Visit to an electrical wholesaler that supplies panel builders and site fitters. They want a hole saw for 60 mm holes in mild and stainless steel, for cable and pipe fittings. We expect to sell 20,000 a year.

**Use**
- Most work is 1 to 5 mm sheet, with some solid plate up to 12 mm. Pipe and hollow walls now and then need 24 mm of reach.
- The hole must be 60 mm, +0.5/-0.2, started from a punch mark.
- The cut-out disc must come clear of the cutting rim by itself. Fitters lose time prising it out.
- Cables run behind the panels. If the tool lunges at breakthrough it must stop itself, with nothing more than 55 mm behind the panel's front face.
- They want 50 holes in 2 mm stainless before the edge is dull.
- Whatever finds the centre wears first, so it must be replaceable on site with a pocket tool.

**Drill**
- Hand-held, with a 10 mm three-jaw chuck that needs 16 mm to grip.
- It runs at 100 to 200 rpm, clockwise seen from behind, and stalls at about 20 N m.
- A fitter leans on it with up to 600 N, and can push the front end sideways with 200 N while starting.

**Other limits**
- 350 g at most, because it is often used overhead.
- Cutting oil, hot chips and a damp van.
- Factory cost of about 9 euros.

The designer's answer:

**1. What the brief means in forces and speeds**

At 100 to 200 rpm a 60 mm rim runs at 19 to 38 m/min (π × 0.06 × rpm). High-speed steel wants about 15 m/min in stainless, so the edges must be carbide.

The stall torque of 20 N m acts at the middle of the groove, 28.5 mm from the axis: 20,000 / 28.5 = 702 N. A hand-held saw never cuts evenly, so I let a third of the teeth carry everything.

The 200 N side push comes while the centre is being started, before the rim cuts. I treat it apart from the full torque.

**2. One steel body from chuck to rim**

A separate arbor screwed into a cup suits a set of many sizes. Here there is one size, and the joint would add parts, cost and run-out. I make shank, neck, hub, stop flange and cup in one piece of C45.

The shank is 10 mm, with three flats 0.8 mm deep so that the jaws cannot slip. Between chamfer and shoulder fillet, 17.9 mm is left to grip. Even if only the 8.4 mm round core inside the flats counts, the shear is 16 × 20,000 / (π × 8.4³) = 172 MPa, against about 200 for C45. The side push acts 83 mm ahead of the shank: 200 × 83 / (π × 8.4³ / 32) = 285 MPa, under a yield of about 340. Both at once make √(285² + 3 × 172²) = 412 MPa, so the hardening must supply the rest. Its depth and strength, and fatigue at the 0.6 mm shoulder fillet as the push reverses each turn, must be worked out before release.

**3. Twelve carbide tips pressed into the steel**

A solid carbide rim is out on price. Twelve bought tips, 3 mm wide and 2.3 mm thick, stand 30 degrees apart. More teeth would each add a tip and a brazed joint.

- **Load.** Four working tips take 175 N of cutting force and 150 N of feed each. The tip leans forward 15 degrees. From the ridge, the combined force runs back and down and crosses the tip's back face about 1.3 mm inside the seat. It presses the tip into the steel instead of prising it out.
- **Seat.** It is 2.5 mm wide with a round bottom, which leaves 0.1 mm each side for silver braze and suits a stock 2.5 mm cutter.
- **Edge.** A roof of 20 degrees lets the ridge enter first and splits the chip. Relief is 10 degrees on top and 6 on the outer side.
- **Overhang.** The edges stand 0.4 mm outside the band and 0.3 mm inside the cup, so the steel runs clear in the groove.

**4. A way out for the chips**

Ahead of each tip a 5 mm gullet goes through the wall, its floor sloping outward at 35 degrees. It leads into a flat scallop that runs down past the 59.2 mm band to the relieved wall of 57.8 mm. The wall is 1.6 mm thick, and at least 1.2 mm remains under the scallop.

**5. A pilot that drills, then becomes a bearing**

A 6 mm high-speed steel drill, 70 mm long, leads the tips by 22 mm. Its flutes are 17.5 mm long, enough for 15 mm of solid plate. They end 4.7 mm ahead of the tips, so plain shank is in the hole when the carbide touches, and it does not widen the hole.

The rear sits 18.5 mm deep in a 6 H7 bore. The shank is 5.97 mm, which gives 0.03 to 0.04 mm of play. The bottom of the bore takes the feed. An M6 set screw on a flat takes the drilling torque and keeps the pilot in. A 3 mm hex key changes it.

Sideways, 200 N at the point gives 200 × 51.5 / (π × 5.97³ / 32) = 490 MPa at the cup floor. The flutes are weaker: they leave a web 1.8 mm thick. Taken as a strip 5.6 mm wide, 15 mm behind the point, it sees 200 × 15 / (5.6 × 1.8² / 6) = 990 MPa. Hardened high-speed steel bears over 2,000 MPa in bending, so it carries both as single pushes; fatigue is still to be worked out, as for the shank.

If the pilot jams, 20 N m shears that strip at about 3 × 20,000 / (5.6 × 1.8²) = 3,300 MPa, and it snaps. It needs a thicker web, or a seat that slips first.

**6. Getting the disc out, and what that costs in reach**

Knock-out slots in the wall would still leave the fitter prising. I put a coil spring round the pilot. It stands 9.9 mm beyond the tips and pushes the disc clear of them.

With 1 mm wire, a mean diameter of 8.2 mm and ten active coils, the rate is about 1.9 N/mm. That gives 18.5 N level with the tips. Shut solid it is 13 mm long, which ends a cut at 16 mm.

A spring that also serves 24 mm cuts needs about eleven active coils and 14 mm of closed length, so the cup would be nearly 9 mm deeper. With the stop at the cup floor, the pilot would then reach 58 mm behind the panel, over the limit of 55. I keep the short cup. For the rare deep cut the spring is taken off, which leaves the fitter prising. It must therefore give way to a conical spring whose coils nest, closing to at most 29.3 − 24 = 5.3 mm in the same cup; its wire, force and stress have to be worked out.

**7. A stop that lands on the hole's edge**

The flange is 66 mm across. Its flat front face meets the panel 27 mm behind the tips, and the pilot's point is then 49 mm behind the panel face. The flange is 7.8 mm thick. Another 3 mm toward the chuck would add 72 g (π × (33² − 11²) × 3 × 0.00785) and break the mass limit.

On a hole at the upper limit of 60.5 mm, a 61 mm flange would leave a lip of only 0.25 mm, and a conical front could wedge thin sheet open. The wider flat face has (66 − 60.5) / 2 = 2.75 mm of lip, at worst 2.75 − (60.5 − 57.8) / 2 = 1.4 mm with the wall against the hole.

**8. Making it at 20,000 a year**

- **Body:** hot forged as a cup with a stem. Cut from 68 mm bar it would start at 2.3 kg, for a finished 0.29 kg, and the price aim rules that out. It is turned from both ends, with cup and pilot bore in one chucking so that the bore runs true to the rim. Flats, cross hole and teeth are machined in indexing fixtures; seats and scallops are open to a radial cutter, and the gullets to one tilted 35 degrees. The shank is then hardened.
- **Tips:** bought as pressed and sintered blanks, with 0.2 mm left on roof and outer side for grinding after brazing.
- **Spring:** cold coiled, stress relieved, preset and blackened.
- **Bought:** tip blanks, silver brazing strip, coated pilot drill, ISO 4026 M6 × 8 screw.

**9. Order of assembly**

1. Flux the seats. Set each tip down into its seat, its inner side against a gauge.
2. Lay a snip of strip on the joint and braze by induction at about 720 °C. The hardened shank is over 50 mm away.
3. Wash and blast the body, grind all twelve tips true to the shank, and oil it.
4. Slide the spring on the pilot from behind, tight coil rearward.
5. Push the pilot to the bottom of its bore, flat toward the tapped hole, and tighten the screw.
6. Check diameter, run-out and the spring's return.

**10. Check against the brief**

| Target | Verdict |
|---|---|
| Hole 60 mm, +0.5/-0.2 | 60.0 over the tips; split point, 0.3 mm across, sits in the punch mark; hole to be tested with chuck run-out |
| Solid plate to 12 mm | Depth met: flutes serve 15 mm, spring 16 mm; chip clearing at full depth to be tested |
| 24 mm reach | Missed with the spring on (16 mm); 27 mm with it off; needs the conical spring |
| Disc clears the rim | Spring reaches 9.9 mm past the tips; to be tested with burrs. Not served with the spring off |
| 55 mm behind the panel | 49 mm once the stop lands on the edge; a hard lunge into thin sheet to be tested |
| 50 holes in stainless | To be tested |
| Pilot changed on site | Met, one 3 mm hex key |
| 10 mm chuck, 16 mm grip | Met, 17.9 mm |
| 20 N m, 600 N, 200 N | Shank holds with stall torque and side push taken apart, and the pilot with the side push; 600 N is only 600 / (5.6 × 1.8) = 60 MPa on its web. Open: hardening (2), fatigue (2, 5), and a jammed pilot, which snaps (5). Once these are mended, both at once, a jammed pilot and the brazed joints to be tested |
| 350 g | About 317 g; to be weighed with the conical spring |
| Oil and damp | Body relies on its oil film; to be tested |
| 9 euros | Not costed; forging, brazing and grinding to be priced before release; served by the forging, twelve bought tips and a stock-type pilot |

The spring is a weak spot too. Shut solid, it works at about 1240 MPa of the 1250 that preset wire bears, so presetting cannot be skipped. Under 1% in hand is less than wire and coiling vary, so it isn't shown to hold; the conical spring must be laid out for less stress.

**11. What the release still waits for**

The model that follows doesn't have the conical spring yet. That holds up its release, because a deep cut must free its disc too. So do the pilot, which snaps if it jams, and the open work on hardening and fatigue.

design.py (build123d, millimetres) builds the pieces and their assembly, and ends with product, the parts list, where each made piece names the folder of its shop programs. Its other words: joins: how the copies of a body hold; flexible: thin and springy; order: each copy with the way it comes from, and how far; show: about six seconds of the product at work; stands: false if it is held, hung or bolted down; mounted: what a wall, door or bench holds; spins: how it spins; part_of: the larger machine; in_place: wound, tied or threaded where it sits; yearly: how many are made in a year; spec: the ratings, loads, sizes and flows of such a product.

FILE: design.py
"""Carbide-tipped hole saw for metal, 60 mm, with pilot drill and ejector spring."""
from functools import cache
from math import cos, radians, sin, tan

from build123d import *


# Body; heights run from the end of the shank
CUT_D = 60
SHANK_D, SHANK_Z, SHANK_CHAMFER = 10, 20, 1.5  # for a 10 mm three-jaw drill chuck
FLATS, FLAT_R, FLAT_Z, FLAT_END_R, FLAT_PHASE = 3, 4.2, 25.2, 8, 20
NECK_D, NECK_FILLET, SHOULDER_FILLET = 12.5, 1.2, 0.6
HUB_D, HUB_Z, HUB_ROUND = 22, 26, 2
FLANGE_D, FLANGE_Z, FLANGE_TOP, FLANGE_CHAMFER = 66, 46, 53.8, 0.5  # its flat face stops on the panel round the finished hole
WALL_D, WALL_TOP = 57.8, 71.5
BAND_D, BAND_Z, RIM_Z = 59.2, 73.3, 79.5
CUP_D, FLOOR_Z, FLOOR_FILLET = 54.6, 51.5, 1.5  # inside of the cup
BORE_D, BORE_Z, BORE_CHAMFER = 6, 33, 0.3  # H7 seat of the pilot
DRILLED_D, REAMED_Z = 5.8, 33.5  # the reamer stops short of the bottom
SCREW_D, SCREW_L, SCREW_Z = 6, 8, 38.5  # ISO 4026 M6 x 8 in the far side of the hub
SCREW_POINT, KEY_AF, KEY_DEPTH = 0.6, 3, 3.1  # for a 3 mm hex key

# Teeth; seat, gullet and scallop are placed from the centre of the tip's foot
TEETH, RAKE, FOOT_X, FOOT_Z = 12, 15, -2.1, 76.8
TIP_W, TIP_T, TIP_H = 3, 2.3, 4.5
ROOF, TOP_RELIEF = 20, 10
SIDE_RELIEF, TIP_STOCK = 6, 0.2  # clearance of the tip's outer side, and what is ground off side and roof after brazing
BRAZE_GAP = 0.1  # capillary gap at the tip's back, foot and face
BEAD_W, BEAD_H, BEAD_FALL, BEAD_IN, BEAD_OUT = 0.4, 2, 25, 1.1, 1.1  # the filler's bead, evenly wide
GULLET_W, GULLET_AHEAD, GULLET_UP, GULLET_RAMP, SCALLOP_DOWN = 5, 2.3, 2.5, 35, 4
SEAT_W = TIP_T + 2 * BRAZE_GAP
TIP_R, SIDE_R = (CUT_D - TIP_W) / 2, CUT_D / 2 * cos(radians(SIDE_RELIEF))
SEAT = Pos(FOOT_X, -TIP_R, FOOT_Z) * Rot(90, 0, -RAKE)  # x ahead, y along the tip, z outward

# Pilot drill; heights run from its rear end. Its short flutes clear solid plate to 15 mm;
PILOT_D, PILOT_L = 6, 70
JOURNAL_D, JOURNAL_Z = 5.97, 50  # it tapers back to a plain shank, which runs free in the drilled hole
PILOT_CHAMFER, PILOT_FLAT_R, PILOT_FLAT_L = 0.8, 2.5, 7  # rear end and flat for the set screw
FLUTE_D, FLUTE_R, FLUTE_LEAD, FLUTE_Z, FLUTE_PHASE = 5, 3.4, 32, 55, -45  # flutes of round section and run-out
LAND_D, LAND_ARC = 5.6, 118  # each land is cleared so far from the middle of the flute, up to a margin 0.5 wide
FACETS = [(27, 31), (-9, 40)]  # lip and heel of the point: the way each falls, and its slope
SPLIT_FACET, SPLIT_WAY, CHISEL = (-55, 55), -98, 0.3  # the notch that splits the point: its floor, the way of its edge, the web left

# Ejector spring, 1.9 N/mm: the work presses its free end back, to 19 N when level with the tips and 37 N in 10 mm plate.
# Its shear stress is then 780 MPa; shut solid, 16 mm deep in the cut, it is 1240, of the 1250 that the preset wire bears.
WIRE, COIL_R, OPEN_PITCH, CLOSED_PITCH, SPRING_PHASE = 1, 4.1, 4.2, 1.1, 220
GRIP_R = 3.4  # the rear coil is wound smaller than the pilot, and slides on and off with about 20 N
CUP_PITCH = 3.35  # the coils inside the cup lie closer, which eases the wire
COILS = [(1, GRIP_R, CLOSED_PITCH), (0.5, (GRIP_R + COIL_R) / 2, CUP_PITCH), (6.5, COIL_R, CUP_PITCH),
         (3, COIL_R, OPEN_PITCH), (1, COIL_R, CLOSED_PITCH)]  # turns, radius, pitch

LEAN, SPIN = 45, -5
TORQUE, FEED, SIDE_PUSH = 20000, 600, 200  # N mm and N, in steel
CUT_EVERY = 3  # at worst only every third tip is in the cut


def slope(angle):
    return tan(radians(angle))


def along(place, *way):
    """A direction of a placed piece, in the frame that it is placed in."""
    return (place * Pos(way)).position - place.position


def corners(sketch, *points):
    """The vertices of a sketch that lie at these points."""
    return [sketch.vertices().sort_by_distance((x, y, 0))[0] for x, y in points]


def open_slot(x, y, width):
    """A slot with its round end at x, y, which runs up and out past the rim."""
    SlotCenterPoint((x, TIP_H), (x, y), width)


def body_section():
    """Half of the turned body, as radius and height."""
    with BuildSketch() as half:
        Polygon((0, 0), (SHANK_D / 2, 0), (SHANK_D / 2, SHANK_Z), (NECK_D / 2, SHANK_Z), (NECK_D / 2, HUB_Z),
                (HUB_D / 2, HUB_Z), (HUB_D / 2, FLANGE_Z), (FLANGE_D / 2, FLANGE_Z), (FLANGE_D / 2, FLANGE_TOP),
                (WALL_D / 2, FLANGE_TOP), (WALL_D / 2, WALL_TOP), (BAND_D / 2, BAND_Z), (BAND_D / 2, RIM_Z),
                (CUP_D / 2, RIM_Z), (CUP_D / 2, FLOOR_Z), (BORE_D / 2, FLOOR_Z), (BORE_D / 2, REAMED_Z),
                (DRILLED_D / 2, REAMED_Z), (DRILLED_D / 2, BORE_Z), (0, BORE_Z), align=None)
        chamfer(corners(half, (SHANK_D / 2, 0)), SHANK_CHAMFER)
        chamfer(corners(half, (FLANGE_D / 2, FLANGE_Z)), FLANGE_CHAMFER)
        chamfer(corners(half, (BORE_D / 2, FLOOR_Z)), BORE_CHAMFER)
        fillet(corners(half, (SHANK_D / 2, SHANK_Z), (HUB_D / 2, FLANGE_Z)), SHOULDER_FILLET)
        fillet(corners(half, (NECK_D / 2, HUB_Z)), NECK_FILLET)
        fillet(corners(half, (HUB_D / 2, HUB_Z)), HUB_ROUND)
        fillet(corners(half, (CUP_D / 2, FLOOR_Z)), FLOOR_FILLET)
    return half.sketch


@cache
def make_body():
    """Cup, stop flange, hub and shank in one piece of steel."""
    section = Plane.XZ * body_section()
    with BuildPart() as flat:
        with BuildSketch(Plane.XZ.offset(FLAT_R)):
            SlotOverall(2 * FLAT_Z, 2 * FLAT_END_R, rotation=90)
        extrude(amount=HUB_D / 2)
    with BuildPart() as tooth_space:
        with BuildSketch(Plane(SEAT)):  # seat, through the wall
            open_slot(0, 0, SEAT_W)
        extrude(amount=TIP_W, both=True)
        with BuildSketch(Plane(SEAT)):  # gullet; its floor is a ramp that leads the chip out into the scallop
            open_slot(GULLET_AHEAD, GULLET_UP, GULLET_W)
        extrude(amount=TIP_W, dir=along(SEAT, 0, slope(GULLET_RAMP), -1).normalized())
        with BuildSketch(Plane(SEAT)):  # scallop, as deep as the middle of the tip
            open_slot(GULLET_AHEAD, -SCALLOP_DOWN, GULLET_W)
        extrude(amount=TIP_W)
    with BuildPart() as body:
        revolve(section, Axis.Z)
        with PolarLocations(0, FLATS, FLAT_PHASE):
            add(flat.part, mode=Mode.SUBTRACT)
        with PolarLocations(0, TEETH):
            add(tooth_space.part, mode=Mode.SUBTRACT)
        with Locations(Rot(Z=FLAT_PHASE) * Pos(0, HUB_D / 2, SCREW_Z) * Rot(X=-90)):
            Hole(SCREW_D / 2, HUB_D / 2)
    return body.part


def make_tip():
    """Carbide saw tip with a round foot, as ground in the saw: a roof-shaped edge and a relieved outer side."""
    with BuildPart() as tip:
        with BuildSketch(Plane.XY.offset(-TIP_W / 2)):
            open_slot(0, 0, TIP_T)
        extrude(amount=TIP_W + TIP_STOCK)
        for side in (1, -1):
            roof = Pos(TIP_T / 2, TIP_H) * Rot(Z=RAKE + TOP_RELIEF) * Rot(X=side * ROOF - 90)
            split(bisect_by=Plane(roof), keep=Keep.BOTTOM)
        split(bisect_by=Plane(SEAT.inverse() * Rot(Z=-SIDE_RELIEF) * Pos(Y=-SIDE_R) * Rot(X=90)), keep=Keep.BOTTOM)
    return tip.part


def make_shim():
    """A snip of brazing strip as it has run: it fills the gap round the tip, and stands in a bead at its back and foot."""
    seat, tip = SEAT.inverse() * make_body(), make_tip()
    with BuildPart() as shim:
        with BuildSketch(Plane.XY.offset(-BEAD_IN)):
            open_slot(0, 0, TIP_T + 2 * BEAD_W)
        extrude(amount=BEAD_IN + BEAD_OUT)
        split(bisect_by=Plane((0, BEAD_H, 0), z_dir=(slope(BEAD_FALL), 1, 0)), keep=Keep.BOTTOM)
        add([seat, tip], mode=Mode.SUBTRACT)
    return shim.part


def facet(way, fall):
    """A plane through the pilot's point."""
    return Plane(Pos(Z=PILOT_L) * Rot(Z=way) * Rot(Y=fall))


def make_pilot():
    """Stub drill with two right-hand flutes, narrow margins, a split point and a flat for the set screw."""
    path = Helix(FLUTE_LEAD, PILOT_L + FLUTE_D / 2 - FLUTE_Z, FLUTE_R, center=(0, 0, FLUTE_Z))
    with BuildPart() as flute:
        with BuildSketch(Plane(path @ 0, z_dir=path % 0)):
            Circle(FLUTE_D / 2)
        sweep(path=path, is_frenet=True)
    with BuildPart() as clearance:
        with BuildSketch(Plane.XY.offset(FLUTE_Z)):
            with BuildLine():
                CenterArc((0, 0), FLUTE_R, 0, LAND_ARC)
            trace(line_width=2 * FLUTE_R - LAND_D)
        sweep(path=path, is_frenet=True)
    with BuildPart() as notch:
        with Locations(Rot(Z=SPLIT_WAY) * Pos(0, CHISEL / 2, PILOT_L)):
            Box(2 * PILOT_D, PILOT_D, 2 * PILOT_D, align=(Align.CENTER, Align.MIN, Align.CENTER))
        split(bisect_by=facet(*SPLIT_FACET), keep=Keep.TOP)
    with BuildPart() as pilot:
        with BuildSketch(Plane.XZ) as half:
            Polygon((0, 0), (JOURNAL_D / 2, 0), (JOURNAL_D / 2, JOURNAL_Z), (PILOT_D / 2, PILOT_L), (0, PILOT_L + 1), align=None)
            chamfer(corners(half, (JOURNAL_D / 2, 0)), PILOT_CHAMFER)
        revolve(axis=Axis.Z)
        with Locations((0, PILOT_FLAT_R, SCREW_Z - BORE_Z)):
            Box(PILOT_D, PILOT_D, PILOT_FLAT_L, align=(Align.CENTER, Align.MIN, Align.CENTER), mode=Mode.SUBTRACT)
        with PolarLocations(0, 2, FLUTE_PHASE):
            add(clearance.part, mode=Mode.SUBTRACT)
            add(flute.part, mode=Mode.SUBTRACT)
            with Locations(path @ 0):
                Sphere(FLUTE_D / 2, mode=Mode.SUBTRACT)
        for way, fall in FACETS:
            for lip in (0, 180):
                split(bisect_by=facet(way + lip, fall), keep=Keep.BOTTOM)
        with PolarLocations(0, 2):
            add(notch.part, mode=Mode.SUBTRACT)
    return pilot.part


def make_spring():
    """Left-hand coil: tight at the rear, open along its length, closed at the front."""
    start, outward = Vector(GRIP_R, 0, WIRE / 2), Vector(1, 0, 0)
    with BuildPart() as spring:
        for turns, radius, pitch in COILS:
            path = Plane(start - outward * radius, x_dir=outward) * Edge.make_helix(pitch, turns * pitch, radius, lefthand=True)
            with BuildSketch(Plane(start, x_dir=outward, z_dir=outward.cross(Vector(0, 0, 1)))):
                Circle(WIRE / 2)
            sweep(path=path, is_frenet=True)
            start, outward = path @ 1, outward.rotate(Axis.Z, -360 * turns)
    return spring.part


def make_screw():
    """ISO 4026 set screw with a flat point."""
    with BuildPart() as screw:
        Cylinder(SCREW_D / 2, SCREW_L, align=(Align.CENTER, Align.CENTER, Align.MAX))
        chamfer(screw.edges().sort_by(Axis.Z)[0], SCREW_POINT)
        with BuildSketch():
            RegularPolygon(KEY_AF / 2, 6, major_radius=False)
        extrude(amount=-KEY_DEPTH, mode=Mode.SUBTRACT)
    return screw.part


pose = Pos(Z=(SHANK_D / 2 - SHANK_CHAMFER) * sin(radians(LEAN))) * Rot(Y=-LEAN) * Rot(Z=SPIN)
keyed = pose * Rot(Z=FLAT_PHASE)
seats = [pose * Rot(Z=k * 360 / TEETH) * SEAT for k in range(TEETH)]
shims, tips = ([f"{name}-{k + 1}" for k in range(TEETH)] for name in ("Braze shim", "Carbide tip"))
forward = along(pose, 0, 0, 1)
tooth_load = Vector(-TORQUE / TIP_R, 0, -FEED) * CUT_EVERY / TEETH

if __name__ == "__main__":
    tip, shim = make_tip(), make_shim()
    assembly = Compound(children=[
        pose * make_body(),  # Body-1
        *[seat * shim for seat in seats],  # Braze shim
        *[seat * tip for seat in seats],  # Carbide tip
        keyed * Pos(Z=BORE_Z) * make_pilot(),  # Pilot drill-1
        pose * Pos(Z=FLOOR_Z) * Rot(Z=SPRING_PHASE) * make_spring(),  # Ejector spring-1
        keyed * Pos(0, PILOT_FLAT_R + SCREW_L, SCREW_Z) * Rot(X=-90) * make_screw(),  # Set screw-1
    ])

product = {
    "name": "Carbide-tipped hole saw, 60 mm",
    "yearly": 20000,
    "pieces": {
        "Body": {"folder": "body", "material": "steel C45", "finish": "matt steel"},
        # A snip of 0.3 x 3 x 4.5 fills each joint; the shim is drawn as it has run, and the tip as it is ground after brazing
        "Braze shim": {"bought": "silver brazing strip for carbide, ISO 17672 Ag 449", "material": "silver brazing alloy", "finish": "brass", "grams": 0.03},
        "Carbide tip": {"bought": "carbide saw tip blank YG10X, 5.9 x 2.3 x 3.2", "material": "tungsten carbide", "finish": "steel", "grams": 0.43},
        "Pilot drill": {"bought": "hole saw pilot drill 6 x 70, HSS 4341, TiN coated", "material": "high-speed steel", "finish": "gold", "grams": 14},
        "Ejector spring": {"folder": "spring", "material": "spring steel", "finish": "blackened steel", "flexible": True},
        "Set screw": {"bought": "ISO4026 M6x8", "finish": "blackened steel"},
    },
    "joins": [["Ejector spring-1", "Pilot drill-1", "clamp"],  # the tight rear coil wraps the pilot and holds by friction
              *[[shim, other, "solder"] for shim, tip in zip(shims, tips) for other in ("Body-1", tip)]],  # silver brazed by induction, at 720 C
    "spins": {"axis": forward, "at": pose.position},  # the drill's chuck turns it, clockwise seen from behind
    "order": [{"put": ["Body-1"]},
              *[step for seat, tip, shim in zip(seats, tips, shims) for step in (
                  {"put": [tip], "from": along(seat, 0, 1, 0), "travel": 8},  # down into its seat, its inner side against a gauge in the cup
                  {"put": [shim], "in_place": "poured"})],  # melted into the gap; the twelve tips are then ground true to the shank
              {"group": "pilot", "steps": [{"put": ["Pilot drill-1"]}, {"put": ["Ejector spring-1"], "from": -forward, "travel": 60}]},
              {"put": ["@pilot"], "from": forward, "travel": 50},
              {"put": ["Set screw-1"], "from": along(keyed, 0, 1, 0), "travel": 12}],
    "show": [{"move": {"spin": 1440}, "seconds": 6, "steady": True}],
    "stands": False,
    "part_of": "drill",
    "mounted": ["Body-1"],  # by its shank, in the turning chuck
    "spec": {"grams": 317, "loads": [
        *[{"on": "Pilot drill-1", "newtons": newtons, "way": way, "at": (pose * Pos(Z=BORE_Z + PILOT_L)).position}
          for newtons, way in ((FEED, -forward), (SIDE_PUSH, along(pose, 1, 0, 0)))],
        *[{"on": tip, "newtons": tooth_load.length, "way": along(pose * Rot(Z=k * 360 / TEETH), *tooth_load.normalized())}
          for k, tip in enumerate(tips) if k % CUT_EVERY == 0]]},
}
